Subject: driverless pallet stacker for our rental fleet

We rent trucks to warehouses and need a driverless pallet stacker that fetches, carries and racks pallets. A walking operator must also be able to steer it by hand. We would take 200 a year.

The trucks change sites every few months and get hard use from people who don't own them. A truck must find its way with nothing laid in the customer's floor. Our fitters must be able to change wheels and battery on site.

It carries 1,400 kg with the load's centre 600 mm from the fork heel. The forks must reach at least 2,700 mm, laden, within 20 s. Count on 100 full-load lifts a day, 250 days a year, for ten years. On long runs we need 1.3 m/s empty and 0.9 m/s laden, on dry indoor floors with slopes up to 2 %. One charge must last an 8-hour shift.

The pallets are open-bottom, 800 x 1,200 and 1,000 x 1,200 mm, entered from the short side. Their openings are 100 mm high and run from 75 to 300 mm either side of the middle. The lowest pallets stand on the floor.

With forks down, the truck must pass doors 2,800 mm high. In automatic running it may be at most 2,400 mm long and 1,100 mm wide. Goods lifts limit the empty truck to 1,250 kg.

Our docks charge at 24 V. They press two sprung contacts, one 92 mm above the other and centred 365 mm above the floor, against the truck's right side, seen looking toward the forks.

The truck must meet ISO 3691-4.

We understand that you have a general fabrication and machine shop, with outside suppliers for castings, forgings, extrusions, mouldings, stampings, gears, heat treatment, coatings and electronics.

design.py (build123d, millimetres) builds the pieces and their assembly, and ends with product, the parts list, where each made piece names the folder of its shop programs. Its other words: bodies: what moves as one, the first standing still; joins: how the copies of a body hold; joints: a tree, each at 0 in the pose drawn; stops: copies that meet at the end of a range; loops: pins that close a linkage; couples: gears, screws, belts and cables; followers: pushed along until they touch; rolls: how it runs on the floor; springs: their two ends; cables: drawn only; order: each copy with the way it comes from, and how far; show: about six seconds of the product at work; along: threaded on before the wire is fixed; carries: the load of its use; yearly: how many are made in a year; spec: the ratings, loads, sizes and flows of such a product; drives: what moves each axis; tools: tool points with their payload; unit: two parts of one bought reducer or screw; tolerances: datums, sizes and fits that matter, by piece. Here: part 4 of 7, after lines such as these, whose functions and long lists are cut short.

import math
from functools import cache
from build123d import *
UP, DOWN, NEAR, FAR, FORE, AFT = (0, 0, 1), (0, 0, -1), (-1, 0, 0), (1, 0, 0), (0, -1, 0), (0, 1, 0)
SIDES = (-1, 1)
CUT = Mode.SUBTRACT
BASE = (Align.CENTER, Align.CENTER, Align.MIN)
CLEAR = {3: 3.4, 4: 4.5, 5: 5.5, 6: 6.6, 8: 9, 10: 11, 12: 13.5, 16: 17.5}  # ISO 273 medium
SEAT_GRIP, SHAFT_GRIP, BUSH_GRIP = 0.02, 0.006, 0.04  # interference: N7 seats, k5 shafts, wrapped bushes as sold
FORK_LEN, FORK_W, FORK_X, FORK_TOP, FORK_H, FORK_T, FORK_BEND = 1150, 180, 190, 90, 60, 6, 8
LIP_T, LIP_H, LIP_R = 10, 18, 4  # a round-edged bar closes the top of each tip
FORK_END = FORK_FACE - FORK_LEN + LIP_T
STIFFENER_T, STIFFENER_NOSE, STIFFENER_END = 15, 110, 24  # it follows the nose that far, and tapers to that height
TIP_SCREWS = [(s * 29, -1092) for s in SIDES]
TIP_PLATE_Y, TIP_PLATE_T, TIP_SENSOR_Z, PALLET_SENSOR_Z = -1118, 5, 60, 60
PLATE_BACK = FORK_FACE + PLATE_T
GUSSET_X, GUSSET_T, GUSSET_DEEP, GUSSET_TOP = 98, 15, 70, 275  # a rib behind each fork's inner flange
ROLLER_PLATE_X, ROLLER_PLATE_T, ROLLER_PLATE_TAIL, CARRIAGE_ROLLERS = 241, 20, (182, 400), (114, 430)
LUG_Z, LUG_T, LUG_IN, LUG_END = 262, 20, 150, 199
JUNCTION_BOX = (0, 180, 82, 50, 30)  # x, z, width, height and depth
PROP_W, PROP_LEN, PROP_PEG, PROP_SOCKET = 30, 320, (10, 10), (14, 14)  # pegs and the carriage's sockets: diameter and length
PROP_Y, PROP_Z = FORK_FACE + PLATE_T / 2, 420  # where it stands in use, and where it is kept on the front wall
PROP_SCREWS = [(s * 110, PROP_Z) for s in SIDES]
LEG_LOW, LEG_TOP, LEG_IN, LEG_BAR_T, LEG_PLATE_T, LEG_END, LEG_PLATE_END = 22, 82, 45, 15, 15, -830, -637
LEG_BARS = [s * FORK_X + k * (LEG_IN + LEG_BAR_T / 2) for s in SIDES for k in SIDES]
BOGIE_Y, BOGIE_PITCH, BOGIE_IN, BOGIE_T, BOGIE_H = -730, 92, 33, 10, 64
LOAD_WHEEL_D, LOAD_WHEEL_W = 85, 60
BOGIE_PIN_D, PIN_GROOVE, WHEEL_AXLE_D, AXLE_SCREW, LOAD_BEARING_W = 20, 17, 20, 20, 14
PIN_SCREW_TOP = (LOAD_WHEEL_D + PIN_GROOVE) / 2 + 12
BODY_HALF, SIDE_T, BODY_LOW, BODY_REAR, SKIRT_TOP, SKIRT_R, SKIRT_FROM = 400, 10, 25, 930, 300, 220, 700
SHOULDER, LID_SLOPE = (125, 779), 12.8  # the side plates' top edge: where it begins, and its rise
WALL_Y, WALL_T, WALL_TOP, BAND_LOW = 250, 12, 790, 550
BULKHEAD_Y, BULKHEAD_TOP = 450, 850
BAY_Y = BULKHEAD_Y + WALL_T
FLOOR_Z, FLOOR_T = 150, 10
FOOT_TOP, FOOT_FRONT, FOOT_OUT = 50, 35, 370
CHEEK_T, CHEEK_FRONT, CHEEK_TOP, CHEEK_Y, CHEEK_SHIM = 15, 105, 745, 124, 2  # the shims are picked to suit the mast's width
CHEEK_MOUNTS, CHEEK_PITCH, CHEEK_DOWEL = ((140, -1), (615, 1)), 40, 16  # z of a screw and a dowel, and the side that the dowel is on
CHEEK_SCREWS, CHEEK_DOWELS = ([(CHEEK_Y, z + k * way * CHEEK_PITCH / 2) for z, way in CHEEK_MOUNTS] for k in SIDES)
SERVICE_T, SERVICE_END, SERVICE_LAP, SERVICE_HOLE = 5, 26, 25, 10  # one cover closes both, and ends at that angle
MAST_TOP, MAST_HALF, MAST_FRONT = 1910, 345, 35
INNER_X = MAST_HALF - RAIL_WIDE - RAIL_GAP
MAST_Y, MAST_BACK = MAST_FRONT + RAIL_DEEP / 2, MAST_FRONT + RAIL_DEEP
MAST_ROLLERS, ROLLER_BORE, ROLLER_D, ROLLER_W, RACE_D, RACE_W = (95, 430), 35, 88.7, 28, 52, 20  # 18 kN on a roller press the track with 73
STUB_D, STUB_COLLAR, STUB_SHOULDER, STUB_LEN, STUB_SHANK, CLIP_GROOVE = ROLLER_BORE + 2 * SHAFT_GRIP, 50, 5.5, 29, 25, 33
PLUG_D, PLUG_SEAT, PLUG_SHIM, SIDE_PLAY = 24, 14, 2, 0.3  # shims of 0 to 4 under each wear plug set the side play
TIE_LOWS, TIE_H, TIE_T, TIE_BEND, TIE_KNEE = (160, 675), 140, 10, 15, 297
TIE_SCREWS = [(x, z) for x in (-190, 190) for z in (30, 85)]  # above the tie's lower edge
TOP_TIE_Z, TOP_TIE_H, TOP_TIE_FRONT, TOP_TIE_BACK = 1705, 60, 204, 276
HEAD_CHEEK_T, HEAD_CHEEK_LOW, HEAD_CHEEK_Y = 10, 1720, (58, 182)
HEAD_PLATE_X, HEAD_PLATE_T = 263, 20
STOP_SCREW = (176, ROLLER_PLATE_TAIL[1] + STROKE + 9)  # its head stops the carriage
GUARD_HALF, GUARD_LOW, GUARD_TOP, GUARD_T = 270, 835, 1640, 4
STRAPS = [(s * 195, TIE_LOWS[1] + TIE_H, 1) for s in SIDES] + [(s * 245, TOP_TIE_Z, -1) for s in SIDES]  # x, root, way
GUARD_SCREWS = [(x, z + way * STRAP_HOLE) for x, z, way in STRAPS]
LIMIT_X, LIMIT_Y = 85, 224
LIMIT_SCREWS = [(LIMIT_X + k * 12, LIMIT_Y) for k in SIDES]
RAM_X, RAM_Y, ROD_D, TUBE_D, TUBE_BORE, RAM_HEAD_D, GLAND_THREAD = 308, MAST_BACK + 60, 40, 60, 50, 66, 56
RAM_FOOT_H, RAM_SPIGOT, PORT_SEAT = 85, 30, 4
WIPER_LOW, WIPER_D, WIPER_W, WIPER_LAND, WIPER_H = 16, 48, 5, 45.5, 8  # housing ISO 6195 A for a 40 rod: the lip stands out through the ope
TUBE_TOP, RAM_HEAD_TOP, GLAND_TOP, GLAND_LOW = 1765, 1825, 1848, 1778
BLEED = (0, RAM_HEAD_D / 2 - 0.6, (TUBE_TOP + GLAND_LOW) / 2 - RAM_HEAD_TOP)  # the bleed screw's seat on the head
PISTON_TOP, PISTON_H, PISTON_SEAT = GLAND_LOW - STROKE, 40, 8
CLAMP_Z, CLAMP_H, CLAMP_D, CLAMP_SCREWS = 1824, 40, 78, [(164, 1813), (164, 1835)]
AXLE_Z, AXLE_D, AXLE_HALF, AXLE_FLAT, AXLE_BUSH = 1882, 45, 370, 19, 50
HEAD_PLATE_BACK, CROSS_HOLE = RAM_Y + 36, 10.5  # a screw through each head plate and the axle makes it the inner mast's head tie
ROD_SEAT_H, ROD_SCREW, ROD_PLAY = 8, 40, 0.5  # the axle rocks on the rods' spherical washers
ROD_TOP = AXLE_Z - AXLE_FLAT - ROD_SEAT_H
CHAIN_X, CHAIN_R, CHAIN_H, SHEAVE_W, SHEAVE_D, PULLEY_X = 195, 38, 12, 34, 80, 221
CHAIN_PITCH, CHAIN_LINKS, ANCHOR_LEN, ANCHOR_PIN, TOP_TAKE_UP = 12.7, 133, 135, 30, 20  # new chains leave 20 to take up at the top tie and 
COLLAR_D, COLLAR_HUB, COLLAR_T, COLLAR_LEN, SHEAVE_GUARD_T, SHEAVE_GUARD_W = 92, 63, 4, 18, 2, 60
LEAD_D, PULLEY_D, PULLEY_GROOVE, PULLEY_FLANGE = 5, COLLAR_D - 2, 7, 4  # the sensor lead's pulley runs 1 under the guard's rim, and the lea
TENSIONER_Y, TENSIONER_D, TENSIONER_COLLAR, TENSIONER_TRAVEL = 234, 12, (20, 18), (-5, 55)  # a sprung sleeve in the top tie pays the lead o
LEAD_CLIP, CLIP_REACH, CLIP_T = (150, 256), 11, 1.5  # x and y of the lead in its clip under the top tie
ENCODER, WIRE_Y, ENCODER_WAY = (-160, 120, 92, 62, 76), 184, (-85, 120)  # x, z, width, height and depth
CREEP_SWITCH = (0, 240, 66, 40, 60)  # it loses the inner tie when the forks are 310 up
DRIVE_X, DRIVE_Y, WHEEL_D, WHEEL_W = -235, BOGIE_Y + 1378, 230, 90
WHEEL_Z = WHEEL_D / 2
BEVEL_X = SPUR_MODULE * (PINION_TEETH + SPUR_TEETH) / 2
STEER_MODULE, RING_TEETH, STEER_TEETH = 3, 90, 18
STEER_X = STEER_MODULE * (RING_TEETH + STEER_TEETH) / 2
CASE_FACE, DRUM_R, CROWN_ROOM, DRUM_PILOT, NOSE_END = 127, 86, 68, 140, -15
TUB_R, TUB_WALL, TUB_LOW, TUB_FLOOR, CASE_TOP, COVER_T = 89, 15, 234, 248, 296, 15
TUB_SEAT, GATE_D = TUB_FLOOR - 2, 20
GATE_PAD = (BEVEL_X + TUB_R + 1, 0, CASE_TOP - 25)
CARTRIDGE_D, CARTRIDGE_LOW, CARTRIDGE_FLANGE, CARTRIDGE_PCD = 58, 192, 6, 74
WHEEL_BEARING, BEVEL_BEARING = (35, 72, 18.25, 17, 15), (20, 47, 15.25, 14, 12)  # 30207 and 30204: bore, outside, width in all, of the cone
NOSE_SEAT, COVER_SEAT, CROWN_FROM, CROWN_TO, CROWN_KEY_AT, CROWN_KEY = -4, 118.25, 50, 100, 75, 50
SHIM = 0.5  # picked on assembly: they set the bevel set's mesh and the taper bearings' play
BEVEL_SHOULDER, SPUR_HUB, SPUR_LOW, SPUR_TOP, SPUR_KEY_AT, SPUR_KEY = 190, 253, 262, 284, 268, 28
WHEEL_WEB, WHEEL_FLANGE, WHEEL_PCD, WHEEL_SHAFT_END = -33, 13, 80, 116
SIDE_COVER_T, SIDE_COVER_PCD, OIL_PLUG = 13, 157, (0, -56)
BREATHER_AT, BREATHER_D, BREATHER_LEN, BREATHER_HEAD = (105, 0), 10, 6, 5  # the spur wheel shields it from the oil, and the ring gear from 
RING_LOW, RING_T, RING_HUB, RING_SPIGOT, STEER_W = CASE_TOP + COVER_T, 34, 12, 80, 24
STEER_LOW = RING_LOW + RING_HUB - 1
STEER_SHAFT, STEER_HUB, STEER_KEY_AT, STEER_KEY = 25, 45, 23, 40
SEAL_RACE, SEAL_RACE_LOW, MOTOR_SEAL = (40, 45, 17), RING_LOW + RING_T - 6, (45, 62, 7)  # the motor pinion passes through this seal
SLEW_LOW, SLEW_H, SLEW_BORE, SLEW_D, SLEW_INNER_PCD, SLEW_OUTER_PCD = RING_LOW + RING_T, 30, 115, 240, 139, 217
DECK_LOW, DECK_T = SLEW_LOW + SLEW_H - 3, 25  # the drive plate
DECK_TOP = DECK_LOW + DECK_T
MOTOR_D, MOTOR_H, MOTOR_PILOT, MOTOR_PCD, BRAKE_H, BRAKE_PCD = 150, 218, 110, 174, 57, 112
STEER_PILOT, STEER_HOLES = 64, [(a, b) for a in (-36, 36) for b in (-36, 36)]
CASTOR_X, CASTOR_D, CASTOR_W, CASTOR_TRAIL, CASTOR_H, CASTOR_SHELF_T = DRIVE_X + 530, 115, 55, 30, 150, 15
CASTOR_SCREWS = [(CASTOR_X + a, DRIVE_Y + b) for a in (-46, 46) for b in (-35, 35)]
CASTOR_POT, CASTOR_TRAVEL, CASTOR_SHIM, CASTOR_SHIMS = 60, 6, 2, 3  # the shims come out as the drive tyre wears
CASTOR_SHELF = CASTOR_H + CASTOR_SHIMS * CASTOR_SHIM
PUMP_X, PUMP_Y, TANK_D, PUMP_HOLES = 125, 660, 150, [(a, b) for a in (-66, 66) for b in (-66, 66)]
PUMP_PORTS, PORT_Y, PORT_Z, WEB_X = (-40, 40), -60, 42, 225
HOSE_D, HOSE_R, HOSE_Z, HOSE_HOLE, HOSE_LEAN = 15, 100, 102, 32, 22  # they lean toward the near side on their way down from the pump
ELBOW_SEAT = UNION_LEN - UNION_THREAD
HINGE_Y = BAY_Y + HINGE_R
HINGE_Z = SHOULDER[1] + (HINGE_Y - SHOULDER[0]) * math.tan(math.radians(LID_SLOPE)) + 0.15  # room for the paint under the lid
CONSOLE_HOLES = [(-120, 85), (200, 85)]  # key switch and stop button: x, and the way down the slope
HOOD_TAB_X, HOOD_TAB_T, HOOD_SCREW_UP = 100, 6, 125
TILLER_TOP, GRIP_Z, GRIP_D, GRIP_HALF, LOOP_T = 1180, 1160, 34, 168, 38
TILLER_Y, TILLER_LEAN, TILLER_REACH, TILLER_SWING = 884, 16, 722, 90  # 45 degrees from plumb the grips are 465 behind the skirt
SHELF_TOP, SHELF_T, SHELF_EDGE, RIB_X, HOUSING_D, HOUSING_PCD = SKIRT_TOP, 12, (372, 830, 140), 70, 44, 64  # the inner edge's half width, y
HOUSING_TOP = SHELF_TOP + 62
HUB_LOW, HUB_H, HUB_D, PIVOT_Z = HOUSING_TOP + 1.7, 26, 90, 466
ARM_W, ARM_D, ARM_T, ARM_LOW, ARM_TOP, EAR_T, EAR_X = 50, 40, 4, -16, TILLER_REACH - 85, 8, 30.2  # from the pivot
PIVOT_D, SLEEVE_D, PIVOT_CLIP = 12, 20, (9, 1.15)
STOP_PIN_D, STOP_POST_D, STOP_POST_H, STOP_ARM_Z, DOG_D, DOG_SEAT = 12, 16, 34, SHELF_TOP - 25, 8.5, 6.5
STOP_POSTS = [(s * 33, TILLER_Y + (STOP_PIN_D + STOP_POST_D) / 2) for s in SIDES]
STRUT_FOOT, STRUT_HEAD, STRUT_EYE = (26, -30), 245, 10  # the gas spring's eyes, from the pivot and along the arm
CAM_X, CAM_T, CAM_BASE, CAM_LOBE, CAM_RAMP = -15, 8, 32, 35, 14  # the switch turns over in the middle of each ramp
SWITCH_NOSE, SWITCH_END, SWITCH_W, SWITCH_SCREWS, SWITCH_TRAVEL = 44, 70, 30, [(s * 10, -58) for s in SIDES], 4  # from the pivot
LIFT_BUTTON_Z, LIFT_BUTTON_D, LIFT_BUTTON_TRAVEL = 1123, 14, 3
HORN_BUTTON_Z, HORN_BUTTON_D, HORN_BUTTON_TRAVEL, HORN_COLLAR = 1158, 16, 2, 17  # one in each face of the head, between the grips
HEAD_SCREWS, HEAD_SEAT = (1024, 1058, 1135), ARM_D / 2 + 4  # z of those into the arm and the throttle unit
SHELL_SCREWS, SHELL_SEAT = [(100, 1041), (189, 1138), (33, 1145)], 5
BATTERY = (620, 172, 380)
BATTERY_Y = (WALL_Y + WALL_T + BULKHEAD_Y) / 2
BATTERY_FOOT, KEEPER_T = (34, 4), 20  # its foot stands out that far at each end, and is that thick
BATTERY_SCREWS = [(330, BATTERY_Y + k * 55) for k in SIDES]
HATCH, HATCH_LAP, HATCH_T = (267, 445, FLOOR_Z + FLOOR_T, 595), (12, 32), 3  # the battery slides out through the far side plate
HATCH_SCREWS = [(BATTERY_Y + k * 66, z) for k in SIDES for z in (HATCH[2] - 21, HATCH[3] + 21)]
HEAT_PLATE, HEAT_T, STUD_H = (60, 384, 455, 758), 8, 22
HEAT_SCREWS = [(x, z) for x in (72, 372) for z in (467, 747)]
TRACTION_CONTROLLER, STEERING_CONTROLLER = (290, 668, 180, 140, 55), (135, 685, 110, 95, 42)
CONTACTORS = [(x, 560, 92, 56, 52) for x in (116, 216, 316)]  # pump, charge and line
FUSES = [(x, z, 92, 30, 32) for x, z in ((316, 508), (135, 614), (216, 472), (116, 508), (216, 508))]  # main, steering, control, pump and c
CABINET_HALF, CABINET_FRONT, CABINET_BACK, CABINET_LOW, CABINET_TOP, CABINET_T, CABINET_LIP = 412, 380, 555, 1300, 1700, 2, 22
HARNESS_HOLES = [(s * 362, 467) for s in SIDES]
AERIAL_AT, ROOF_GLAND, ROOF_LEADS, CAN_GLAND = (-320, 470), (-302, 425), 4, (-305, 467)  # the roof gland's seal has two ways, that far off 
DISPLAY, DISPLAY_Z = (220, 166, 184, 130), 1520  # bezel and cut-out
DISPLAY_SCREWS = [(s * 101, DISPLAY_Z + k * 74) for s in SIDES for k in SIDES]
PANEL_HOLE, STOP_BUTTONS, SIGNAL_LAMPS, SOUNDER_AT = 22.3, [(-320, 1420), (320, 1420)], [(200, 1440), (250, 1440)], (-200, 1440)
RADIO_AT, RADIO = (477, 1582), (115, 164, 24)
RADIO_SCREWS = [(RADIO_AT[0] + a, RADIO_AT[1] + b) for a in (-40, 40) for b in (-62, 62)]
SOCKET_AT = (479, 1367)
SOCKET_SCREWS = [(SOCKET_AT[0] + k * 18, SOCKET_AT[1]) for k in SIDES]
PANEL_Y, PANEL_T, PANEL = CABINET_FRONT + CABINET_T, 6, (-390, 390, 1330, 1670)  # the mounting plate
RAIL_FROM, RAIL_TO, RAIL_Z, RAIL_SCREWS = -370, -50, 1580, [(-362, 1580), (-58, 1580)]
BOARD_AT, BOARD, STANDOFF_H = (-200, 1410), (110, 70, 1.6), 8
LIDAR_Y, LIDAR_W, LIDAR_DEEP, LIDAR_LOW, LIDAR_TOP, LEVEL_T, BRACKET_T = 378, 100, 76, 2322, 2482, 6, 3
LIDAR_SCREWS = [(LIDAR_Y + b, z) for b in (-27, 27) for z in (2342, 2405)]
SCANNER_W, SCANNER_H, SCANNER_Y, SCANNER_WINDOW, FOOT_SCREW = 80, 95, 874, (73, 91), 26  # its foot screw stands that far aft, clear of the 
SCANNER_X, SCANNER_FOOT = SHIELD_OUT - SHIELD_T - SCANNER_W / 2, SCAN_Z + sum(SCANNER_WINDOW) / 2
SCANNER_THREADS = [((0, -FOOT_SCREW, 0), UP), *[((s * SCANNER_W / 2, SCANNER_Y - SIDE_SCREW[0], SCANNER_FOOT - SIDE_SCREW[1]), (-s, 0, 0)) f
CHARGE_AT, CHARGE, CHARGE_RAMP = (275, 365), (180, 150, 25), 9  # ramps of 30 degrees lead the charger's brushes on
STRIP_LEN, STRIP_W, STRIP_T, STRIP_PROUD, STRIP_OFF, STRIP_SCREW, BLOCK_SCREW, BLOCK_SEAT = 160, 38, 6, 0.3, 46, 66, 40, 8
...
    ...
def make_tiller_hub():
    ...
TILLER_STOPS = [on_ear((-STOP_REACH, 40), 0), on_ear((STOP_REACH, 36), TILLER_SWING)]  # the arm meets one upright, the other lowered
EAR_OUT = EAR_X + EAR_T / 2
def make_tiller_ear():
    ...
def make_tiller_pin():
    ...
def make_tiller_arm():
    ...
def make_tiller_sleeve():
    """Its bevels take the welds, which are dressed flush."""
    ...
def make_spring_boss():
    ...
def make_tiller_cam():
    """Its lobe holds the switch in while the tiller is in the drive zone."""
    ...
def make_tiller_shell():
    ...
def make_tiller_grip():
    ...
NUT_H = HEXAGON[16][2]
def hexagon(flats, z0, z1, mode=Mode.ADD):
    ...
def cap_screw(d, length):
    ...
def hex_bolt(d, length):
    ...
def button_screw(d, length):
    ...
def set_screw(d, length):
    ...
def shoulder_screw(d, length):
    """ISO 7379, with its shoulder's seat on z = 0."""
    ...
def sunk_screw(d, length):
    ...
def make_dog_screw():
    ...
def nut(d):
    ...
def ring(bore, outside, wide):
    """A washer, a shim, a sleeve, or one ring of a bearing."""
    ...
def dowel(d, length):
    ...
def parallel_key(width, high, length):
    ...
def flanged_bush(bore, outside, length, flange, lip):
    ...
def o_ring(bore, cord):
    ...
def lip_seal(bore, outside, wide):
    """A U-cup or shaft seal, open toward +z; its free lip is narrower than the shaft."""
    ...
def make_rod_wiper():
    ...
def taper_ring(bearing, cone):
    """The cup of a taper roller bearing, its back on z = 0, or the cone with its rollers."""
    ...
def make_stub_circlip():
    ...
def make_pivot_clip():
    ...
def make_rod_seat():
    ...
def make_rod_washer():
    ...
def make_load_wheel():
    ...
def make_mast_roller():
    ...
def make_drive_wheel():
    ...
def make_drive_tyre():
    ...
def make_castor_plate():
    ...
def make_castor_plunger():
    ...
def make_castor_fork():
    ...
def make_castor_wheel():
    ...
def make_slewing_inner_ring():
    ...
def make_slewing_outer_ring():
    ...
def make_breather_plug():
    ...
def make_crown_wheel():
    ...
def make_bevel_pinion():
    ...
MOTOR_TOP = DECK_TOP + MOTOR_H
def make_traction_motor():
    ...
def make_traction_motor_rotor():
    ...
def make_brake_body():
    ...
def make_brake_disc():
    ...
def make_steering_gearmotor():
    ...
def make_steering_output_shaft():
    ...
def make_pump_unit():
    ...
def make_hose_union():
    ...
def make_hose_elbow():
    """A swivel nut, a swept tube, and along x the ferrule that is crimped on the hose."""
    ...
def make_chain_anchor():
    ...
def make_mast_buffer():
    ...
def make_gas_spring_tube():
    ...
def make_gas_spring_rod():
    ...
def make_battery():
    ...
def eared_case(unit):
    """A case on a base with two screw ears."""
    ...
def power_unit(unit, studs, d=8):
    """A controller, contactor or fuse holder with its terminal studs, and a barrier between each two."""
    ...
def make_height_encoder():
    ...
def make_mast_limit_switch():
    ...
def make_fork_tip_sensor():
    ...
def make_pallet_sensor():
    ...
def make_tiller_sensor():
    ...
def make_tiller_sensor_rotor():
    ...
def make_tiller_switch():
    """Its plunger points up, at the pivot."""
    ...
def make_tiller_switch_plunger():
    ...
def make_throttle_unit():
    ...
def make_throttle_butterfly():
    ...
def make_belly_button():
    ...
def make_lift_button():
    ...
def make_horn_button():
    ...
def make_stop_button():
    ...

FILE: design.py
def make_gland_nut():
    with BuildPart() as body:
        hexagon(18, 0, 6)
        rod(12, 0, 6, CUT)
    return body.part


def make_sensor_cable_gland():
    with BuildPart() as gland:
        rod(12, -8, 0)
        hexagon(15, 0, 3.5)
        rod(12, 3.5, 5.5)
        rod(16.8, 5.5, 22)
        fillet(rims(gland, (16.8, 22)), 3)
        rod(6.5, -8, 22, CUT)
    return gland.part


def make_lead_clip():
    """Its screw is on the z axis."""
    with BuildPart() as clip:
        with BuildSketch(Plane.XZ):
            patch(-6, CLIP_REACH, 0, 2 * CLIP_T)
            with Locations((CLIP_REACH, LEAD_D / 2 + CLIP_T)):
                Circle(LEAD_D / 2 + CLIP_T)
                Circle(LEAD_D / 2, mode=CUT)
        extrude(amount=6, both=True)
        rod(CLEAR[5], 0, 2 * CLIP_T, CUT)
    return clip.part


def make_display():
    with BuildPart() as display:
        with BuildSketch():
            RectangleRounded(*DISPLAY[:2], 6)
        extrude(amount=10)
        with BuildSketch():
            RectangleRounded(DISPLAY[2] - 1, DISPLAY[3] - 1, 3)
        extrude(amount=-36)
        block(-77, 77, -44, 44, 9, 10, CUT)
        holes([(x, z - DISPLAY_Z, 0) for x, z in DISPLAY_SCREWS], UP, 4, 8)
    return display.part


def make_radio():
    wide, high, deep = RADIO
    with BuildPart() as radio:
        Box(wide, high, deep, align=BASE)
        fillet(radio.edges().filter_by(Axis.Z), 4)
        for k in SIDES:  # the seams of its end caps
            block(-wide / 2, wide / 2, k * (high / 2 - 28) - 1, k * (high / 2 - 28) + 1, deep - 1.5, deep, CUT)
        rod(16, -18, 0)
        holes([(y - RADIO_AT[0], z - RADIO_AT[1], 0) for y, z in RADIO_SCREWS], UP, 4, 8)
    return radio.part


def make_service_socket():
    with BuildPart() as socket:
        with BuildSketch():
            RectangleRounded(48, 36, 3)
            pierce([(y - SOCKET_AT[0], 0) for y, _ in SOCKET_SCREWS], CLEAR[3])
        extrude(amount=2)
        rod(21, -26, 7)
        block(-6, 6, -5, 5, -6, 7, CUT)  # RJ45
    return socket.part


def make_din_rail():
    with BuildPart() as rail:  # EN 60715, 35 x 7.5
        with BuildSketch(Plane.YZ.offset(RAIL_FROM)):
            add(both_sides((13.5, 0), (13.5, 6.5), (17.5, 6.5), (17.5, 7.5), (12.5, 7.5), (12.5, 1)))
        extrude(amount=RAIL_TO - RAIL_FROM)
        holes([(x, 0, 0) for x, _ in RAIL_SCREWS], UP, CLEAR[5], 1)
    return rail.part


@cache
def rail_module(x, wide, high, deep):
    """A case that clips on the 35 mm rail, with a terminal step above and below."""
    ends = x - wide / 2, x + wide / 2
    with BuildPart() as module:
        block(*ends, -high / 2, high / 2, 4, 0.6 * deep)
        block(*ends, -0.3 * high, 0.3 * high, 4, deep)
        block(*ends, -17.5, 17.5, 6.5, 7.5, CUT)
        block(*ends, -16, 16, 4, 6.5, CUT)
    return module.part


def make_navigation_lidar():
    top = LIDAR_LOW + 96
    with BuildPart() as lidar:
        block(-LIDAR_W / 2, LIDAR_W / 2, -LIDAR_DEEP / 2, LIDAR_DEEP / 2, LIDAR_LOW, top)
        chamfer(lidar.edges().group_by(Axis.Z)[-1], 4)
        with BuildSketch(Plane.XZ):  # the window widens upward under its cap
            add(outline((0, top), (36, top), (34, top + 10), (45, LIDAR_TOP - 20), (46, LIDAR_TOP - 20), (46, LIDAR_TOP - 3, 5), (0, LIDAR_TOP)))
        revolve(axis=Axis.Z)
        pegs([(x, -18, LIDAR_LOW) for x in (-36, -12, 12, 36)], DOWN, 16, 14)  # M12 plugs
        for s in SIDES:
            holes([(s * LIDAR_W / 2, y - LIDAR_Y, z) for y, z in LIDAR_SCREWS], (-s, 0, 0), 4, 8)
    return lidar.part


def make_safety_scanner():
    body, cap = SCANNER_WINDOW
    with BuildPart() as scanner:
        with BuildSketch():
            add(both_sides((SCANNER_W / 2, -SCANNER_W / 2, 38), (SCANNER_W / 2, SCANNER_W / 2, 4)))
        extrude(amount=body)
        with BuildSketch(Plane.XZ):  # its window, and the cap
            add(outline((0, body), (31, body), (35, cap), (36, cap), (36, SCANNER_H, 2), (0, SCANNER_H)))
        revolve(axis=Axis.Z)
        for mouth, way in SCANNER_THREADS:
            holes([mouth], way, 8, 10)
    return scanner.part


# ---- Places

FLIP, TURN = Rot(0, 180, 0), Rot(0, 0, 180)  # a flat piece serves the near side turned over or turned round
HERE = Location()
DRIVE = Pos(DRIVE_X, DRIVE_Y)
WHEEL = DRIVE * at((0, 0, WHEEL_Z), FAR)
BEVEL = DRIVE * Pos(BEVEL_X, 0)
STEERING = Pos(DRIVE_X + STEER_X, DRIVE_Y, STEER_LOW) * Rot(0, 0, 180 / STEER_TEETH)
CASTOR = Pos(CASTOR_X, DRIVE_Y)
PUMP = Pos(PUMP_X, PUMP_Y, DECK_TOP)
TILLER = Pos(0, TILLER_Y)
PIVOT = Pos(0, TILLER_Y, PIVOT_Z)
ARM = PIVOT * Rot(TILLER_LEAN, 0, 0)
HEAD = ARM * Pos(0, 0, TILLER_REACH - GRIP_Z)
HALVES = [HEAD, HEAD * TURN]
LIFT_BUTTONS = [HEAD * at((0, 0, LIFT_BUTTON_Z), (s, 0, 0)) for s in SIDES]
HORN_BUTTONS = [half * at((0, 0, HORN_BUTTON_Z), FORE) for half in HALVES]
TILLER_SWITCH = PIVOT * Rot(TILLER_LEAN - TILLER_SWING / 2, 0, 0)
LID = Pos(0, HINGE_Y, HINGE_Z) * Rot(LID_SLOPE, 0, 0)
RAMS = [Pos(s * RAM_X, RAM_Y) for s in SIDES]
SHEAVES = [at((s * CHAIN_X, RAM_Y, AXLE_Z), (s, 0, 0), (0, s, 0)) for s in SIDES]
BOGIES = [Pos(s * FORK_X, BOGIE_Y, LOAD_WHEEL_D / 2) for s in SIDES]
LOAD_WHEELS = [bogie * at((0, k * BOGIE_PITCH / 2, 0), FAR) for bogie in BOGIES for k in SIDES]
OUTWARD = [HERE, Rot(180, 0, 0)]
STUBS = [at((s * x, MAST_Y, z), (s, 0, 0)) for x, heights in ((INNER_X, MAST_ROLLERS), (ROLLER_PLATE_X + ROLLER_PLATE_T / 2, CARRIAGE_ROLLERS)) for s in SIDES for z in heights]
RACES = [stub * Pos(0, 0, STUB_SHOULDER) for stub in STUBS]
TOP_CLEVIS = TOP_TIE_Z + TOP_TIE_H + NUT_H + TOP_TAKE_UP
LUG_CLEVIS = 2 * (AXLE_Z - ANCHOR_PIN) + math.pi * CHAIN_R - CHAIN_LINKS * CHAIN_PITCH - TOP_CLEVIS
ANCHORS = [(s * CHAIN_X, RAM_Y + way * CHAIN_R, low, low + thick, clevis) for way, low, thick, clevis in ((1, TOP_TIE_Z, TOP_TIE_H, TOP_CLEVIS), (-1, LUG_Z, LUG_T, LUG_CLEVIS)) for s in SIDES]
TENSIONER = Pos(PULLEY_X, TENSIONER_Y, TOP_TIE_Z - TENSIONER_TRAVEL[1])
CLIP = Pos(LEAD_CLIP[0] - CLIP_REACH, LEAD_CLIP[1], TOP_TIE_Z) * Rot(180, 0, 0)
RAM_PORTS = [ram * at((0, TUBE_D / 2 - PORT_SEAT, HOSE_Z), AFT, (-s, 0, 0)) for s, ram in zip(SIDES, RAMS)]
PUMP_OUTLETS = [PUMP * at((x, PORT_Y, PORT_Z), FORE) * Rot(0, 0, -90 - HOSE_LEAN) for x in PUMP_PORTS]
ELBOWS = [port * Pos(0, 0, ELBOW_SEAT) for port in PUMP_OUTLETS + RAM_PORTS]
WHEEL_CUPS = [WHEEL * Pos(0, 0, NOSE_SEAT), WHEEL * at((0, 0, COVER_SEAT), DOWN)]
BEVEL_CUPS = [BEVEL * at((0, 0, BEVEL_SHOULDER + BEVEL_BEARING[2]), DOWN), BEVEL * Pos(0, 0, SPUR_HUB - BEVEL_BEARING[2])]
STRUT_SEATS = [PIVOT * at((EAR_OUT, *STRUT_FOOT), FAR), ARM * at((EAR_OUT, 0, STRUT_HEAD), FAR)]
STRUT_ENDS = [(EAR_OUT + STRUT_EYE / 2, seat.position.Y, seat.position.Z) for seat in STRUT_SEATS]
STRUT_WAY = tuple((Vector(STRUT_ENDS[1]) - Vector(STRUT_ENDS[0])).normalized())
HEAT_Y, PANEL_FACE, DOOR_FACE = BAY_Y + HEAT_T, PANEL_Y + PANEL_T, CABINET_BACK + CABINET_T
POWER_UNITS = (TRACTION_CONTROLLER, STEERING_CONTROLLER, *FUSES, *CONTACTORS)
RAIL = at((0, PANEL_FACE, RAIL_Z), AFT)
IO_BOARD = at((BOARD_AT[0], PANEL_FACE + STANDOFF_H, BOARD_AT[1]), AFT)
CONSOLE_PLACES = [at((x, *console_top(down)), CONSOLE_OUT) for x, down in CONSOLE_HOLES]
DOOR_PLACES = [at((x, DOOR_FACE, z), AFT) for x, z in STOP_BUTTONS + SIGNAL_LAMPS + [SOUNDER_AT]]
GLANDS = [at((x, y, CABINET_LOW), DOWN) for x, y in HARNESS_HOLES] + [at((*ROOF_GLAND, CABINET_TOP))]
AERIAL = at((*AERIAL_AT, CABINET_TOP))
CHARGER = at((-BODY_HALF, *CHARGE_AT), NEAR)
TERMINALS = [CHARGER * at((STRIP_SCREW, k * STRIP_OFF, -LUG_SEAT), DOWN) * Rot(0, 0, turn) for k, turn in zip(SIDES, (0, -90))]  # plus above, minus below
SCANNERS = [at((s * SCANNER_X, SCANNER_Y, SCANNER_FOOT), DOWN) for s in SIDES]
CHEEK_OUT = MAST_HALF + CHEEK_SHIM + CHEEK_T


def point_on(place, *point):
    return tuple((place * Pos(*point)).position)


def on_wall(unit, y, way=AFT):
    return at((unit[0], y, unit[1]), way)


def ear_screws(units, y, way=AFT):
    return [at((x, y + 3 * way[1], z), way) for unit in units for x, z in unit_screws(unit)]


def under(place, panel):
    """Where a panel nut sits behind a device."""
    return place * Pos(0, 0, -panel - 6)


if __name__ == "__main__":
    leg_bar, leg_plate, foot_plate, mast_cheek, hood_tab = make_leg_bar(), make_leg_plate(), make_foot_plate(), make_mast_cheek(), make_hood_tab()
    bogie_plate, wheel_axle, wheel_spacer, bogie_pin, load_wheel = make_bogie_plate(), make_wheel_axle(), make_wheel_spacer(), make_bogie_pin(), make_load_wheel()
    mast_tie, head_cheek, guard_strap, inner_rail, head_plate = make_mast_tie(), make_head_cheek(), make_guard_strap(), make_inner_rail(), make_head_plate()
    roller_stub, wear_plug, stub_circlip, chain_anchor, hose_union = make_roller_stub(), make_wear_plug(), make_stub_circlip(), make_chain_anchor(), make_hose_union()
    fork, stiffener, roller_plate, chain_lug, tiller_shell = make_fork(), make_fork_stiffener(), make_roller_plate(), make_chain_lug(), make_tiller_shell()
    stop_button, scanner, mast_roller = make_stop_button(), make_safety_scanner(), make_mast_roller()
    assembly = Compound(children=[
        Location((SIDE_T / 2 - BODY_HALF, 0, 0)) * make_near_side_plate(),  # Near side plate-1
        Location((BODY_HALF - SIDE_T / 2, 0, 0)) * make_far_side_plate(),  # Far side plate-1
        Location((0, WALL_Y, 0)) * make_front_wall(),  # Front wall-1
        Location((0, WALL_Y, 0)) * make_front_band(),  # Front band-1
        Location((0, WALL_Y - SIDE_T, 0)) * make_rating_plate(),  # Rating plate-1
        Location((0, BULKHEAD_Y, 0)) * make_bulkhead(),  # Bulkhead-1
        Location((0, 0, FLOOR_Z)) * make_battery_floor(),  # Battery floor-1
        HERE * make_skirt(),  # Skirt-1
        HERE * make_service_cover(),  # Service cover-1
        *[place * Pos(0, 0, SERVICE_T) * button_screw(8, 16) for place in SERVICE_SCREWS],  # Service cover screw
        Location((0, 0, DECK_LOW)) * make_drive_plate(),  # Drive plate-1
        Location((0, 0, CASTOR_SHELF)) * make_castor_shelf(),  # Castor shelf-1
        Location((WEB_X, 0, 0)) * make_bay_web(),  # Bay web-1
        Location((0, 0, SHELF_TOP)) * make_tiller_shelf(),  # Tiller shelf-1
        *[Pos(s * RIB_X, 0) * make_tiller_rib() for s in SIDES],  # Tiller rib
        *[Pos(s * HOOD_TAB_X, 0) * hood_tab for s in SIDES],  # Hood tab
        *[Pos(x, 0) * leg_bar for x in LEG_BARS],  # Leg bar
        *[Pos(s * FORK_X, 0, z) * leg_plate for s in SIDES for z in (LEG_LOW, LEG_TOP - LEG_PLATE_T)],  # Leg plate
        *[Pos(0, 0, (BODY_LOW + FOOT_TOP) / 2) * hand * foot_plate for hand in (FLIP, HERE)],  # Foot plate
        *[Pos(s * (CHEEK_OUT - CHEEK_T / 2), 0) * mast_cheek for s in SIDES],  # Mast cheek
        *[Pos(-BATTERY[0] / 2 - BATTERY_FOOT[0] - 0.5, BATTERY_Y + k * 45, FLOOR_Z + FLOOR_T) * make_battery_keeper() for k in SIDES],  # Battery keeper
        *[bogie * Pos(k * (BOGIE_IN + BOGIE_T / 2), 0) * bogie_plate for bogie in BOGIES for k in SIDES],  # Bogie plate
        *[bogie * at((k * (BOGIE_IN + BOGIE_T), 0, 0), (k, 0, 0)) * flanged_bush(20, 23, 11.5, 30, 1.5) for bogie in BOGIES for k in SIDES],  # Bogie bush
        *[bogie * at((0, 0, 0), (k, 0, 0)) * bogie_pin for bogie in BOGIES for k in SIDES],  # Bogie pin
        *[Pos(x, BOGIE_Y, PIN_SCREW_TOP) * set_screw(6, 12) for x in LEG_BARS],  # Bogie set screw, thread lock
        *[place * wheel_axle for place in LOAD_WHEELS],  # Wheel axle
        *[bogie * Pos(s * (BOGIE_IN + BOGIE_T / 2), k * BOGIE_PITCH / 2, WHEEL_AXLE_D / 2 - 0.01 + AXLE_SCREW) * set_screw(5, AXLE_SCREW) for bogie in BOGIES for s in SIDES for k in SIDES],  # Axle set screw, thread lock
        *[place * load_wheel for place in LOAD_WHEELS],  # Load wheel
        *[place * way * wheel_spacer for place in LOAD_WHEELS for way in OUTWARD],  # Wheel spacer
        *[place * make_bearing_spacer() for place in LOAD_WHEELS],  # Bearing spacer
        *[place * way * Pos(0, 0, LOAD_WHEEL_W / 2 - LOAD_BEARING_W) * ring(20, 28.6, LOAD_BEARING_W) for place in LOAD_WHEELS for way in OUTWARD],  # Load bearing inner ring
        *[place * way * Pos(0, 0, LOAD_WHEEL_W / 2 - LOAD_BEARING_W) * ring(28.7, 47, LOAD_BEARING_W) for place in LOAD_WHEELS for way in OUTWARD],  # Load bearing outer ring
        CASTOR * make_castor_plate(),  # Castor plate-1
        CASTOR * make_castor_plunger(),  # Castor plunger-1
        CASTOR * make_castor_fork(),  # Castor fork-1
        CASTOR * at((0, CASTOR_TRAIL, CASTOR_D / 2), FAR) * make_castor_wheel(),  # Castor wheel-1
        *[CASTOR * Pos(0, 0, CASTOR_H + k * CASTOR_SHIM) * make_castor_shim() for k in range(CASTOR_SHIMS)],  # Castor shim
        *[at((x, y, CASTOR_H - 8), DOWN) * hex_bolt(10, 30) for x, y in CASTOR_SCREWS],  # Castor screw, thread lock

        DRIVE * make_gear_case(),  # Gear case-1
        DRIVE * Pos(0, 0, CASE_TOP) * make_case_cover(),  # Case cover-1
        *[DRIVE * Pos(x, y, RING_LOW - 7) * cap_screw(6, 20) for x, y in COVER_SCREWS],  # Case cover screw
        *[DRIVE * Pos(x, y, CASE_TOP - 10) * dowel(6, 20) for x, y in COVER_DOWELS],  # Case dowel
        WHEEL * make_side_cover(),  # Side cover-1
        WHEEL * Pos(0, 0, CASE_FACE - 4) * o_ring(135, 3),  # Side cover O-ring-1
        *[WHEEL * Pos(u, v, CASE_FACE + SIDE_COVER_T) * hex_bolt(6, 25) for u, v in circle_of(SIDE_COVER_PCD, 6)],  # Side cover screw
        *[place * set_screw(10, 8) for place in (WHEEL * Pos(*OIL_PLUG, CASE_FACE + SIDE_COVER_T), DRIVE * at(GATE_PAD, FAR))],  # Oil plug
        DRIVE * Pos(*BREATHER_AT, RING_LOW) * make_breather_plug(),  # Breather plug-1
        WHEEL * Pos(0, 0, COVER_SEAT) * ring(56, 71.8, SHIM),  # Cup shim-1
        WHEEL * Pos(0, 0, CROWN_FROM - SHIM) * ring(35.1, 45, SHIM),  # Crown shim-1
        *[BEVEL * Pos(0, 0, z - SHIM) * ring(20.1, 28, SHIM) for z in (BEVEL_SHOULDER, SPUR_HUB - BEVEL_BEARING[3])],  # Bevel shim
        BEVEL * make_bevel_spacer(),  # Bevel spacer-1
        WHEEL * Pos(0, 0, NOSE_END + 2) * lip_seal(40, 62, 7),  # Wheel shaft seal-1
        *[place * taper_ring(WHEEL_BEARING, False) for place in WHEEL_CUPS],  # Wheel bearing cup
        *[place * taper_ring(WHEEL_BEARING, True) for place in WHEEL_CUPS],  # Wheel bearing cone
        WHEEL * make_wheel_shaft(),  # Wheel shaft-1
        WHEEL * make_shaft_spacer(),  # Shaft spacer-1
        *[WHEEL * hand * Pos(WHEEL_BEARING[0] / 2 - 5, 0, CROWN_KEY_AT) * parallel_key(10, 8, CROWN_KEY) for hand in (HERE, TURN)],  # Crown key
        WHEEL * make_crown_wheel(),  # Crown wheel-1
        WHEEL * Pos(0, 0, WHEEL_SHAFT_END + 1) * ring(14, 44, 4),  # Wheel shaft washer-1
        WHEEL * Pos(0, 0, WHEEL_SHAFT_END + 5) * hex_bolt(12, 25),  # Wheel shaft screw, thread lock-1
        WHEEL * make_drive_wheel(),  # Drive wheel-1
        WHEEL * make_drive_tyre(),  # Drive tyre-1
        *[WHEEL * at((u, v, -WHEEL_W / 2), DOWN) * hex_bolt(12, 25) for u, v in circle_of(WHEEL_PCD, 5)],  # Wheel bolt
        BEVEL * make_bearing_cartridge(),  # Bearing cartridge-1
        *[DRIVE * Pos(x, y, TUB_SEAT + CARTRIDGE_FLANGE) * cap_screw(6, 16) for x, y in CARTRIDGE_SCREWS],  # Cartridge screw, thread lock
        *[place * taper_ring(BEVEL_BEARING, False) for place in BEVEL_CUPS],  # Bevel bearing cup
        *[place * taper_ring(BEVEL_BEARING, True) for place in BEVEL_CUPS],  # Bevel bearing cone
        BEVEL * make_bevel_pinion(),  # Bevel pinion-1
        BEVEL * make_spur_wheel(),  # Spur wheel-1
        *[BEVEL * hand * Pos(5.5, 0, SPUR_KEY_AT) * parallel_key(6, 6, SPUR_KEY) for hand in (HERE, TURN)],  # Spur key
        BEVEL * Pos(0, 0, SPUR_TOP) * ring(9, 28, 3),  # Spur washer-1
        BEVEL * Pos(0, 0, SPUR_TOP + 3) * hex_bolt(8, 20),  # Spur screw, thread lock-1
        DRIVE * Pos(0, 0, RING_LOW) * make_ring_gear(),  # Ring gear-1
        DRIVE * Pos(0, 0, SLEW_LOW) * make_slewing_inner_ring(),  # Slewing inner ring-1
        DRIVE * Pos(0, 0, SLEW_LOW) * make_slewing_outer_ring(),  # Slewing outer ring-1
        *[DRIVE * Pos(u, v, SLEW_LOW + SLEW_H - 11) * cap_screw(8, 65) for u, v in circle_of(SLEW_INNER_PCD, 12)],  # Ring gear screw, thread lock
        *[DRIVE * Pos(u, v, DECK_TOP) * cap_screw(8, 40) for u, v in circle_of(SLEW_OUTER_PCD, 12, 15)],  # Slewing screw
        DRIVE * Pos(0, 0, DECK_TOP) * make_traction_motor(),  # Traction motor-1
        DRIVE * make_traction_motor_rotor(),  # Traction motor rotor-1
        DRIVE * Pos(0, 0, SEAL_RACE_LOW) * ring(*SEAL_RACE),  # Seal race-1
        DRIVE * at((0, 0, SLEW_LOW + MOTOR_SEAL[2]), DOWN) * lip_seal(*MOTOR_SEAL),  # Motor shaft seal-1
        DRIVE * Pos(5, 0, PINION_LOW + 18) * parallel_key(5, 5, 25),  # Pinion key-1
        DRIVE * make_motor_pinion(),  # Motor pinion-1
        DRIVE * at((0, 0, PINION_LOW), DOWN) * ring(6.6, 22, 2),  # Pinion washer-1
        DRIVE * at((0, 0, PINION_LOW - 2), DOWN) * cap_screw(6, 16),  # Pinion screw, thread lock-1
        *[DRIVE * Pos(u, v, DECK_TOP + 12) * cap_screw(8, 25) for u, v in circle_of(MOTOR_PCD, 4, 45)],  # Motor screw
        DRIVE * Pos(0, 0, MOTOR_TOP) * make_brake_body(),  # Brake body-1
        DRIVE * Pos(0, 0, MOTOR_TOP) * make_brake_disc(),  # Brake disc-1
        DRIVE * Pos(6.5, 0, MOTOR_TOP + 19) * parallel_key(6, 6, 20),  # Brake key-1
        *[DRIVE * Pos(u, v, MOTOR_TOP + BRAKE_H) * cap_screw(6, 70) for u, v in circle_of(BRAKE_PCD, 3, 90)],  # Brake screw
        Location((DRIVE_X + STEER_X, DRIVE_Y, DECK_TOP)) * make_steering_gearmotor(),  # Steering gearmotor-1
        STEERING * make_steering_output_shaft(),  # Steering output shaft-1
        STEERING * make_steering_pinion(),  # Steering pinion-1
        STEERING * Pos(STEER_SHAFT / 2 - 4, 0, STEER_KEY_AT) * parallel_key(8, 7, STEER_KEY),  # Steering key-1
        STEERING * at((0, 0, 0), DOWN) * ring(11, 34, 3),  # Steering washer-1
        STEERING * at((0, 0, -3), DOWN) * hex_bolt(10, 20),  # Steering screw, thread lock-1
        *[Pos(DRIVE_X + STEER_X + u, DRIVE_Y + v, DECK_TOP + 10) * cap_screw(8, 25) for u, v in STEER_HOLES],  # Gearmotor screw

        Location((-MAST_HALF, MAST_Y, 0), (0, 0, -90)) * make_near_outer_rail(),  # Near outer rail-1
        Location((MAST_HALF, MAST_Y, 0), (0, 0, 90)) * make_far_outer_rail(),  # Far outer rail-1
        *[Pos(0, 0, low) * mast_tie for low in TIE_LOWS],  # Mast tie
        Location((0, 0, TOP_TIE_Z)) * make_top_tie(),  # Top tie-1
        Location((0, TOP_TIE_FRONT + 6, 0)) * make_lifting_eye(),  # Lifting eye-1
        *[Pos(s * (MAST_HALF + HEAD_CHEEK_T / 2), 0) * head_cheek for s in SIDES],  # Head cheek
        *[Pos(x, WALL_Y, z) * (HERE if way > 0 else FLIP) * guard_strap for x, z, way in STRAPS],  # Guard strap
        Location((0, WALL_Y, 0)) * make_mast_guard(),  # Mast guard-1

        *[at((x, WALL_Y + GUARD_T, z), AFT) * ring(6.4, 18, 1.6) for x, z in GUARD_SCREWS],  # Guard washer
        *[at((x, WALL_Y + GUARD_T + 1.6, z), AFT) * button_screw(6, 12) for x, z in GUARD_SCREWS],  # Guard screw
        *[at((x, WALL_Y - TIE_T, low + z), FORE) * ring(13, 24, 2.5) for low in TIE_LOWS for x, z in TIE_SCREWS],  # Tie washer
        *[at((x, WALL_Y - TIE_T - 2.5, low + z), FORE) * hex_bolt(12, 25) for low in TIE_LOWS for x, z in TIE_SCREWS],  # Tie bolt
        *[Pos(s * (MAST_HALF + CHEEK_SHIM / 2), CHEEK_Y, z) * make_cheek_shim() for s in SIDES for z, _ in CHEEK_MOUNTS],  # Cheek shim
        *[at((s * CHEEK_OUT, y, z), (s, 0, 0)) * cap_screw(10, 30) for s in SIDES for y, z in CHEEK_SCREWS],  # Cheek screw, thread lock
        *[at((s * CHEEK_OUT, y, z), (-s, 0, 0)) * dowel(CHEEK_DOWEL, 28) for s in SIDES for y, z in CHEEK_DOWELS],  # Cheek dowel
        *[Pos(s * INNER_X, MAST_Y) * Rot(0, 0, s * 90) * inner_rail for s in SIDES],  # Inner rail
        Location((0, MAST_BACK, 0)) * make_inner_tie(),  # Inner tie-1
        *[Pos(s * HEAD_PLATE_X, 0) * head_plate for s in SIDES],  # Head plate
        *[at((s * (HEAD_PLATE_X - HEAD_PLATE_T / 2), *STOP_SCREW), (-s, 0, 0)) * cap_screw(12, 20) for s in SIDES],  # Carriage stop screw, thread lock
        *[place * roller_stub for place in STUBS],  # Roller stub
        *[place * ring(ROLLER_BORE, RACE_D, RACE_W) for place in RACES],  # Mast roller race
        *[place * mast_roller for place in RACES],  # Mast roller
        *[place * Pos(0, 0, RACE_W + 0.05) * stub_circlip for place in RACES],  # Stub circlip
        *[place * Pos(0, 0, PLUG_SEAT) * ring(16, 22, PLUG_SHIM) for place in STUBS],  # Plug shim
        *[place * wear_plug for place in STUBS],  # Wear plug
        at((0, RAM_Y, AXLE_Z), FAR) * make_sheave_axle(),  # Sheave axle-1
        *[at((s * HEAD_PLATE_X, HEAD_PLATE_BACK, AXLE_Z), AFT) * cap_screw(10, 75) for s in SIDES],  # Cross screw, thread lock
        *[place * make_chain_sheave() for place in SHEAVES],  # Chain sheave
        *[place * Pos(0, 0, -15) * ring(AXLE_D, AXLE_BUSH + BUSH_GRIP, 30) for place in SHEAVES],  # Sheave bush
        *[place * Pos(0, 0, -SHEAVE_W / 2 - 0.25) * make_sheave_collar() for place in SHEAVES],  # Sheave collar
        *[place * Pos(0, 0, (SHEAVE_GUARD_W - SHEAVE_W) / 2 - COLLAR_T - 0.25) * make_sheave_guard() for place in SHEAVES],  # Sheave guard
        *[place * at((AXLE_D / 2 + 9.975, 0, -SHEAVE_W / 2 - 11.25), FAR) * set_screw(6, 10) for place in SHEAVES],  # Collar set screw, thread lock
        SHEAVES[0] * Pos(0, 0, SHEAVE_W / 2 + 0.5) * make_sheave_spacer(),  # Sheave spacer-1
        SHEAVES[1] * Pos(0, 0, SHEAVE_W / 2 + 0.25) * make_cable_pulley(),  # Cable pulley-1
        *[at((s * AXLE_HALF, RAM_Y, AXLE_Z), (s, 0, 0)) * make_mast_buffer() for s in SIDES],  # Mast buffer
        TENSIONER * make_tensioner_sleeve(),  # Tensioner sleeve-1
        TENSIONER * make_tensioner_spring(),  # Tensioner spring-1
        TENSIONER * Pos(0, 0, TENSIONER_CLIP) * make_pivot_clip(),  # Tensioner clip-1
        *[place * make_sensor_cable_gland() for place in (TENSIONER * at((0, 0, -TENSIONER_COLLAR[1]), DOWN), Pos(PULLEY_X, RAM_Y - CHAIN_R, LUG_Z + LUG_T))],  # Sensor cable gland
        CLIP * make_lead_clip(),  # Lead clip-1
        CLIP * Pos(0, 0, 2 * CLIP_T) * button_screw(5, 12),  # Lead clip screw-1
        *[Pos(x, y, clevis) * chain_anchor for x, y, _, _, clevis in ANCHORS],  # Chain anchor
        *[Pos(x, y, z) * nut(16) for x, y, low, high, _ in ANCHORS for z in (high, low - NUT_H, low - 2 * NUT_H)],  # Anchor nut
        *[ram * make_cylinder_tube() for ram in RAMS],  # Cylinder tube
        *[ram * Pos(0, 0, FOOT_TOP) * make_cylinder_foot() for ram in RAMS],  # Cylinder foot
        *[ram * Pos(0, 0, RAM_HEAD_TOP) * make_cylinder_head() for ram in RAMS],  # Cylinder head
        *[ram * Pos(0, 0, RAM_HEAD_TOP) * make_cylinder_gland() for ram in RAMS],  # Cylinder gland
        *[ram * Pos(0, 0, GLAND_LOW + 6) * o_ring(45, 3) for ram in RAMS],  # Gland O-ring
        *[ram * at((0, 0, RAM_HEAD_TOP + 11), DOWN) * lip_seal(ROD_D, 50, 7) for ram in RAMS],  # Rod seal
        *[ram * Pos(0, 0, RAM_HEAD_TOP + WIPER_LOW) * make_rod_wiper() for ram in RAMS],  # Rod wiper
        *[ram * Pos(0, 0, RAM_HEAD_TOP) * at(BLEED, AFT) * ring(6.7, 11, 1) for ram in RAMS],  # Bleed seal
        *[ram * Pos(0, 1, RAM_HEAD_TOP) * at(BLEED, AFT) * hex_bolt(6, 8) for ram in RAMS],  # Bleed screw
        *[ram * make_piston_rod() for ram in RAMS],  # Piston rod
        *[ram * Pos(0, 0, PISTON_TOP) * make_piston() for ram in RAMS],  # Piston
        *[ram * at((0, 0, PISTON_TOP - PISTON_H), DOWN) * cap_screw(12, 50) for ram in RAMS],  # Piston screw, thread lock
        *[ram * Pos(0, 0, ROD_TOP) * make_rod_seat() for ram in RAMS],  # Rod seat
        *[ram * Pos(0, 0, ROD_TOP) * make_rod_washer() for ram in RAMS],  # Rod washer
        *[ram * Pos(0, 0, ROD_TOP) * shoulder_screw(12, ROD_SCREW) for ram in RAMS],  # Rod screw, thread lock
        *[ram * Pos(0, 0, CLAMP_Z) * hand * make_cylinder_clamp() for ram, hand in zip(RAMS, (FLIP, HERE))],  # Cylinder clamp
        *[at((s * (MAST_HALF + HEAD_CHEEK_T), y, z), (s, 0, 0)) * hex_bolt(8, 20) for s in SIDES for y, z in CLAMP_SCREWS],  # Clamp bolt
        PUMP * make_pump_unit(),  # Pump unit-1
        *[PUMP * Pos(u, v, 12) * cap_screw(8, 25) for u, v in PUMP_HOLES],  # Pump screw
        *[port * hose_union for port in RAM_PORTS],  # Hose burst valve
        *[port * hose_union for port in PUMP_OUTLETS],  # Hose union
        *[place * make_hose_elbow() for place in ELBOWS],  # Hose elbow
        at((0, WALL_Y - PROP_W / 2, PROP_Z), FAR) * make_carriage_prop(),  # Carriage prop-1
        *[at((x, WALL_Y - PROP_W, z), FORE) * cap_screw(8, 40) for x, z in PROP_SCREWS],  # Prop screw
        on_wall(ENCODER, WALL_Y, FORE) * make_height_encoder(),  # Height encoder-1
        on_wall(CREEP_SWITCH, WALL_Y - TIE_T, FORE) * eared_case(CREEP_SWITCH),  # Creep switch-1
        *[place * cap_screw(5, 10) for place in ear_screws([ENCODER], WALL_Y, FORE) + ear_screws([CREEP_SWITCH], WALL_Y - TIE_T, FORE)],  # Mast sensor screw
        Location((LIMIT_X, LIMIT_Y, TOP_TIE_Z)) * make_mast_limit_switch(),  # Mast limit switch-1
        *[at((x, y, TOP_TIE_Z - 14), DOWN) * cap_screw(4, 20) for x, y in LIMIT_SCREWS],  # Limit switch screw

        HERE * make_carriage_plate(),  # Carriage plate-1
        HERE * make_carriage_hoop(),  # Carriage hoop-1
        *[Pos(s * GUSSET_X, 0) * make_heel_gusset() for s in SIDES],  # Heel gusset
        *[Pos(s * ROLLER_PLATE_X, 0) * roller_plate for s in SIDES],  # Roller plate
        *[Pos(0, 0, LUG_Z + LUG_T / 2) * hand * chain_lug for hand in (FLIP, HERE)],  # Chain lug
        *[Pos(s * FORK_X, 0, FORK_TOP) * fork for s in SIDES],  # Fork
        *[Pos(s * FORK_X + k * (FORK_W / 2 - FORK_T - STIFFENER_T / 2), 0, FORK_TOP - (FORK_EDGE + FORK_H) / 2) * hand * stiffener for s in SIDES for k, hand in zip(SIDES, (FLIP, HERE))],  # Fork stiffener
        *[Pos(s * FORK_X, FORK_END - LIP_T / 2, FORK_TOP - LIP_H / 2) * make_fork_lip() for s in SIDES],  # Fork lip
        *[Pos(s * FORK_X, 0) * make_tip_plate() for s in SIDES],  # Tip plate
        *[Pos(s * FORK_X + x, y, FORK_TOP) * sunk_screw(5, 12) for s in SIDES for x, y in TIP_SCREWS],  # Tip screw, thread lock
        *[at((s * FORK_X, TIP_PLATE_Y, TIP_SENSOR_Z), FORE) * make_fork_tip_sensor() for s in SIDES],  # Fork tip sensor
        at((0, PLATE_BACK, PALLET_SENSOR_Z), AFT) * make_pallet_sensor(),  # Pallet sensor-1
        on_wall(JUNCTION_BOX, PLATE_BACK) * eared_case(JUNCTION_BOX),  # Junction box-1
        *[place * cap_screw(5, 10) for place in ear_screws([JUNCTION_BOX], PLATE_BACK)],  # Junction box screw

        TILLER * make_tiller_housing(),  # Tiller housing-1
        *[TILLER * Pos(u, v, SHELF_TOP + 8) * cap_screw(6, 16) for u, v in circle_of(HOUSING_PCD, 4, 45)],  # Tiller housing screw
        *[TILLER * at((0, 0, z), way) * flanged_bush(25, 28, 21.5, 35, 1.5) for z, way in ((SHELF_TOP - 5, DOWN), (HOUSING_TOP, UP))],  # Swivel bush
        TILLER * make_tiller_shaft(),  # Tiller shaft-1
        TILLER * at((0, -8.5, STOP_ARM_Z), FORE) * dowel(STOP_PIN_D, 36),  # Swivel stop pin-1
        *[Pos(x, y, SENSOR_TOP) * make_swivel_stop_post() for x, y in STOP_POSTS],  # Swivel stop post
        TILLER * Pos(0, 0, SENSOR_TOP) * make_tiller_sensor(),  # Tiller angle sensor-1
        TILLER * Pos(0, 0, SENSOR_TOP) * make_tiller_sensor_rotor(),  # Tiller sensor rotor-1
        *[at((x, y, SENSOR_TOP - 4), DOWN) * cap_screw(5, 10) for x, y in STOP_POSTS],  # Tiller sensor screw
        TILLER * Pos(0, 0, HUB_LOW) * make_tiller_hub(),  # Tiller hub-1
        TILLER * at((0, DOG_SEAT, HUB_LOW + HUB_H / 2), AFT) * make_dog_screw(),  # Hub set screw, thread lock-1
        *[PIVOT * Pos(s * EAR_X, 0) * make_tiller_ear() for s in SIDES],  # Tiller ear
        PIVOT * at((0, 0, 0), FAR) * make_tiller_pin(),  # Tiller pin-1
        PIVOT * at((EAR_OUT + 0.2, 0, 0), FAR) * make_pivot_clip(),  # Pivot clip-1
        *[PIVOT * at((-32.5, y, z), FAR) * dowel(STOP_PIN_D, 65) for y, z in TILLER_STOPS],  # Tiller stop pin
        TILLER_SWITCH * make_tiller_switch(),  # Tiller switch-1
        TILLER_SWITCH * Pos(CAM_X, 0) * make_tiller_switch_plunger(),  # Tiller switch plunger-1
        *[TILLER_SWITCH * at((-EAR_OUT, y, z), NEAR) * cap_screw(4, 16) for y, z in SWITCH_SCREWS],  # Tiller switch screw, thread lock
        ARM * make_tiller_arm(),  # Tiller arm-1
        ARM * Pos(CAM_X, 0) * make_tiller_cam(),  # Tiller cam-1
        ARM * at((0, 0, STRUT_HEAD), FAR) * make_spring_boss(),  # Spring boss-1
        PIVOT * at((0, 0, 0), FAR) * make_tiller_sleeve(),  # Tiller sleeve-1
        *[PIVOT * at((s * ARM_W / 2, 0, 0), (s, 0, 0)) * flanged_bush(PIVOT_D, 14, 12, 20, 1) for s in SIDES],  # Tiller bush
        *[half * tiller_shell for half in HALVES],  # Tiller shell
        *[HEAD * at((0, 0, GRIP_Z), (s, 0, 0)) * make_tiller_grip() for s in SIDES],  # Tiller grip
        HEAD * make_throttle_unit(),  # Throttle unit-1
        HEAD * make_throttle_butterfly(),  # Throttle butterfly-1
        HEAD * make_belly_button(),  # Belly button-1
        *[place * make_lift_button() for place in LIFT_BUTTONS],  # Lift button
        *[place * make_horn_button() for place in HORN_BUTTONS],  # Horn button
        *[half * at((0, -HEAD_SEAT, z), FORE) * ring(5.3, 10, 1) for half in HALVES for z in HEAD_SCREWS],  # Head washer
        *[half * at((0, -HEAD_SEAT - 1, z), FORE) * cap_screw(5, 10) for half in HALVES for z in HEAD_SCREWS],  # Head screw
        *[half * at((x, -SHELL_SEAT, z), FORE) * cap_screw(4, 16) for half in HALVES for x, z in SHELL_SCREWS],  # Shell screw
        *[half * at((-x, -SHELL_SEAT, z), FORE) * nut(4) for half in HALVES for x, z in SHELL_SCREWS],  # Shell nut
        at(STRUT_ENDS[0], STRUT_WAY) * make_gas_spring_rod(),  # Gas spring rod-1
        at(STRUT_ENDS[1], tuple(-Vector(STRUT_WAY))) * make_gas_spring_tube(),  # Gas spring tube-1
        *[seat * shoulder_screw(8, 12) for seat in STRUT_SEATS],  # Spring screw, thread lock
        *[seat * Pos(0, 0, STRUT_EYE + 0.2) * ring(8.4, 16, 1.6) for seat in STRUT_SEATS],  # Spring eye washer

        Location((0, BATTERY_Y, FLOOR_Z + FLOOR_T)) * make_battery(),  # Battery-1
        *[Pos(x, y, FLOOR_Z + FLOOR_T + 4) * cap_screw(8, 12) for x, y in BATTERY_SCREWS],  # Battery screw
        Location((BODY_HALF, 0, 0)) * make_battery_hatch(),  # Battery hatch-1
        *[at((BODY_HALF + HATCH_T, y, z), FAR) * button_screw(6, 12) for y, z in HATCH_SCREWS],  # Hatch screw
        Location((0, BAY_Y, 0)) * make_heat_plate(),  # Heat plate-1
        *[at((x, HEAT_Y, z), AFT) * cap_screw(6, 16) for x, z in HEAT_SCREWS],  # Heat plate screw
        on_wall(TRACTION_CONTROLLER, HEAT_Y) * power_unit(TRACTION_CONTROLLER, 5),  # Traction controller-1
        on_wall(STEERING_CONTROLLER, HEAT_Y) * power_unit(STEERING_CONTROLLER, 5, 5),  # Steering controller-1
        on_wall(FUSES[0], HEAT_Y) * power_unit(FUSES[0], 2),  # Main fuse-1
        on_wall(FUSES[1], HEAT_Y) * power_unit(FUSES[1], 2),  # Steering fuse-1
        on_wall(FUSES[2], HEAT_Y) * power_unit(FUSES[2], 2),  # Control fuse-1
        on_wall(FUSES[3], HEAT_Y) * power_unit(FUSES[3], 2),  # Pump fuse-1
        on_wall(FUSES[4], HEAT_Y) * power_unit(FUSES[4], 2),  # Charge fuse-1
        on_wall(CONTACTORS[0], HEAT_Y) * power_unit(CONTACTORS[0], 2),  # Pump contactor-1
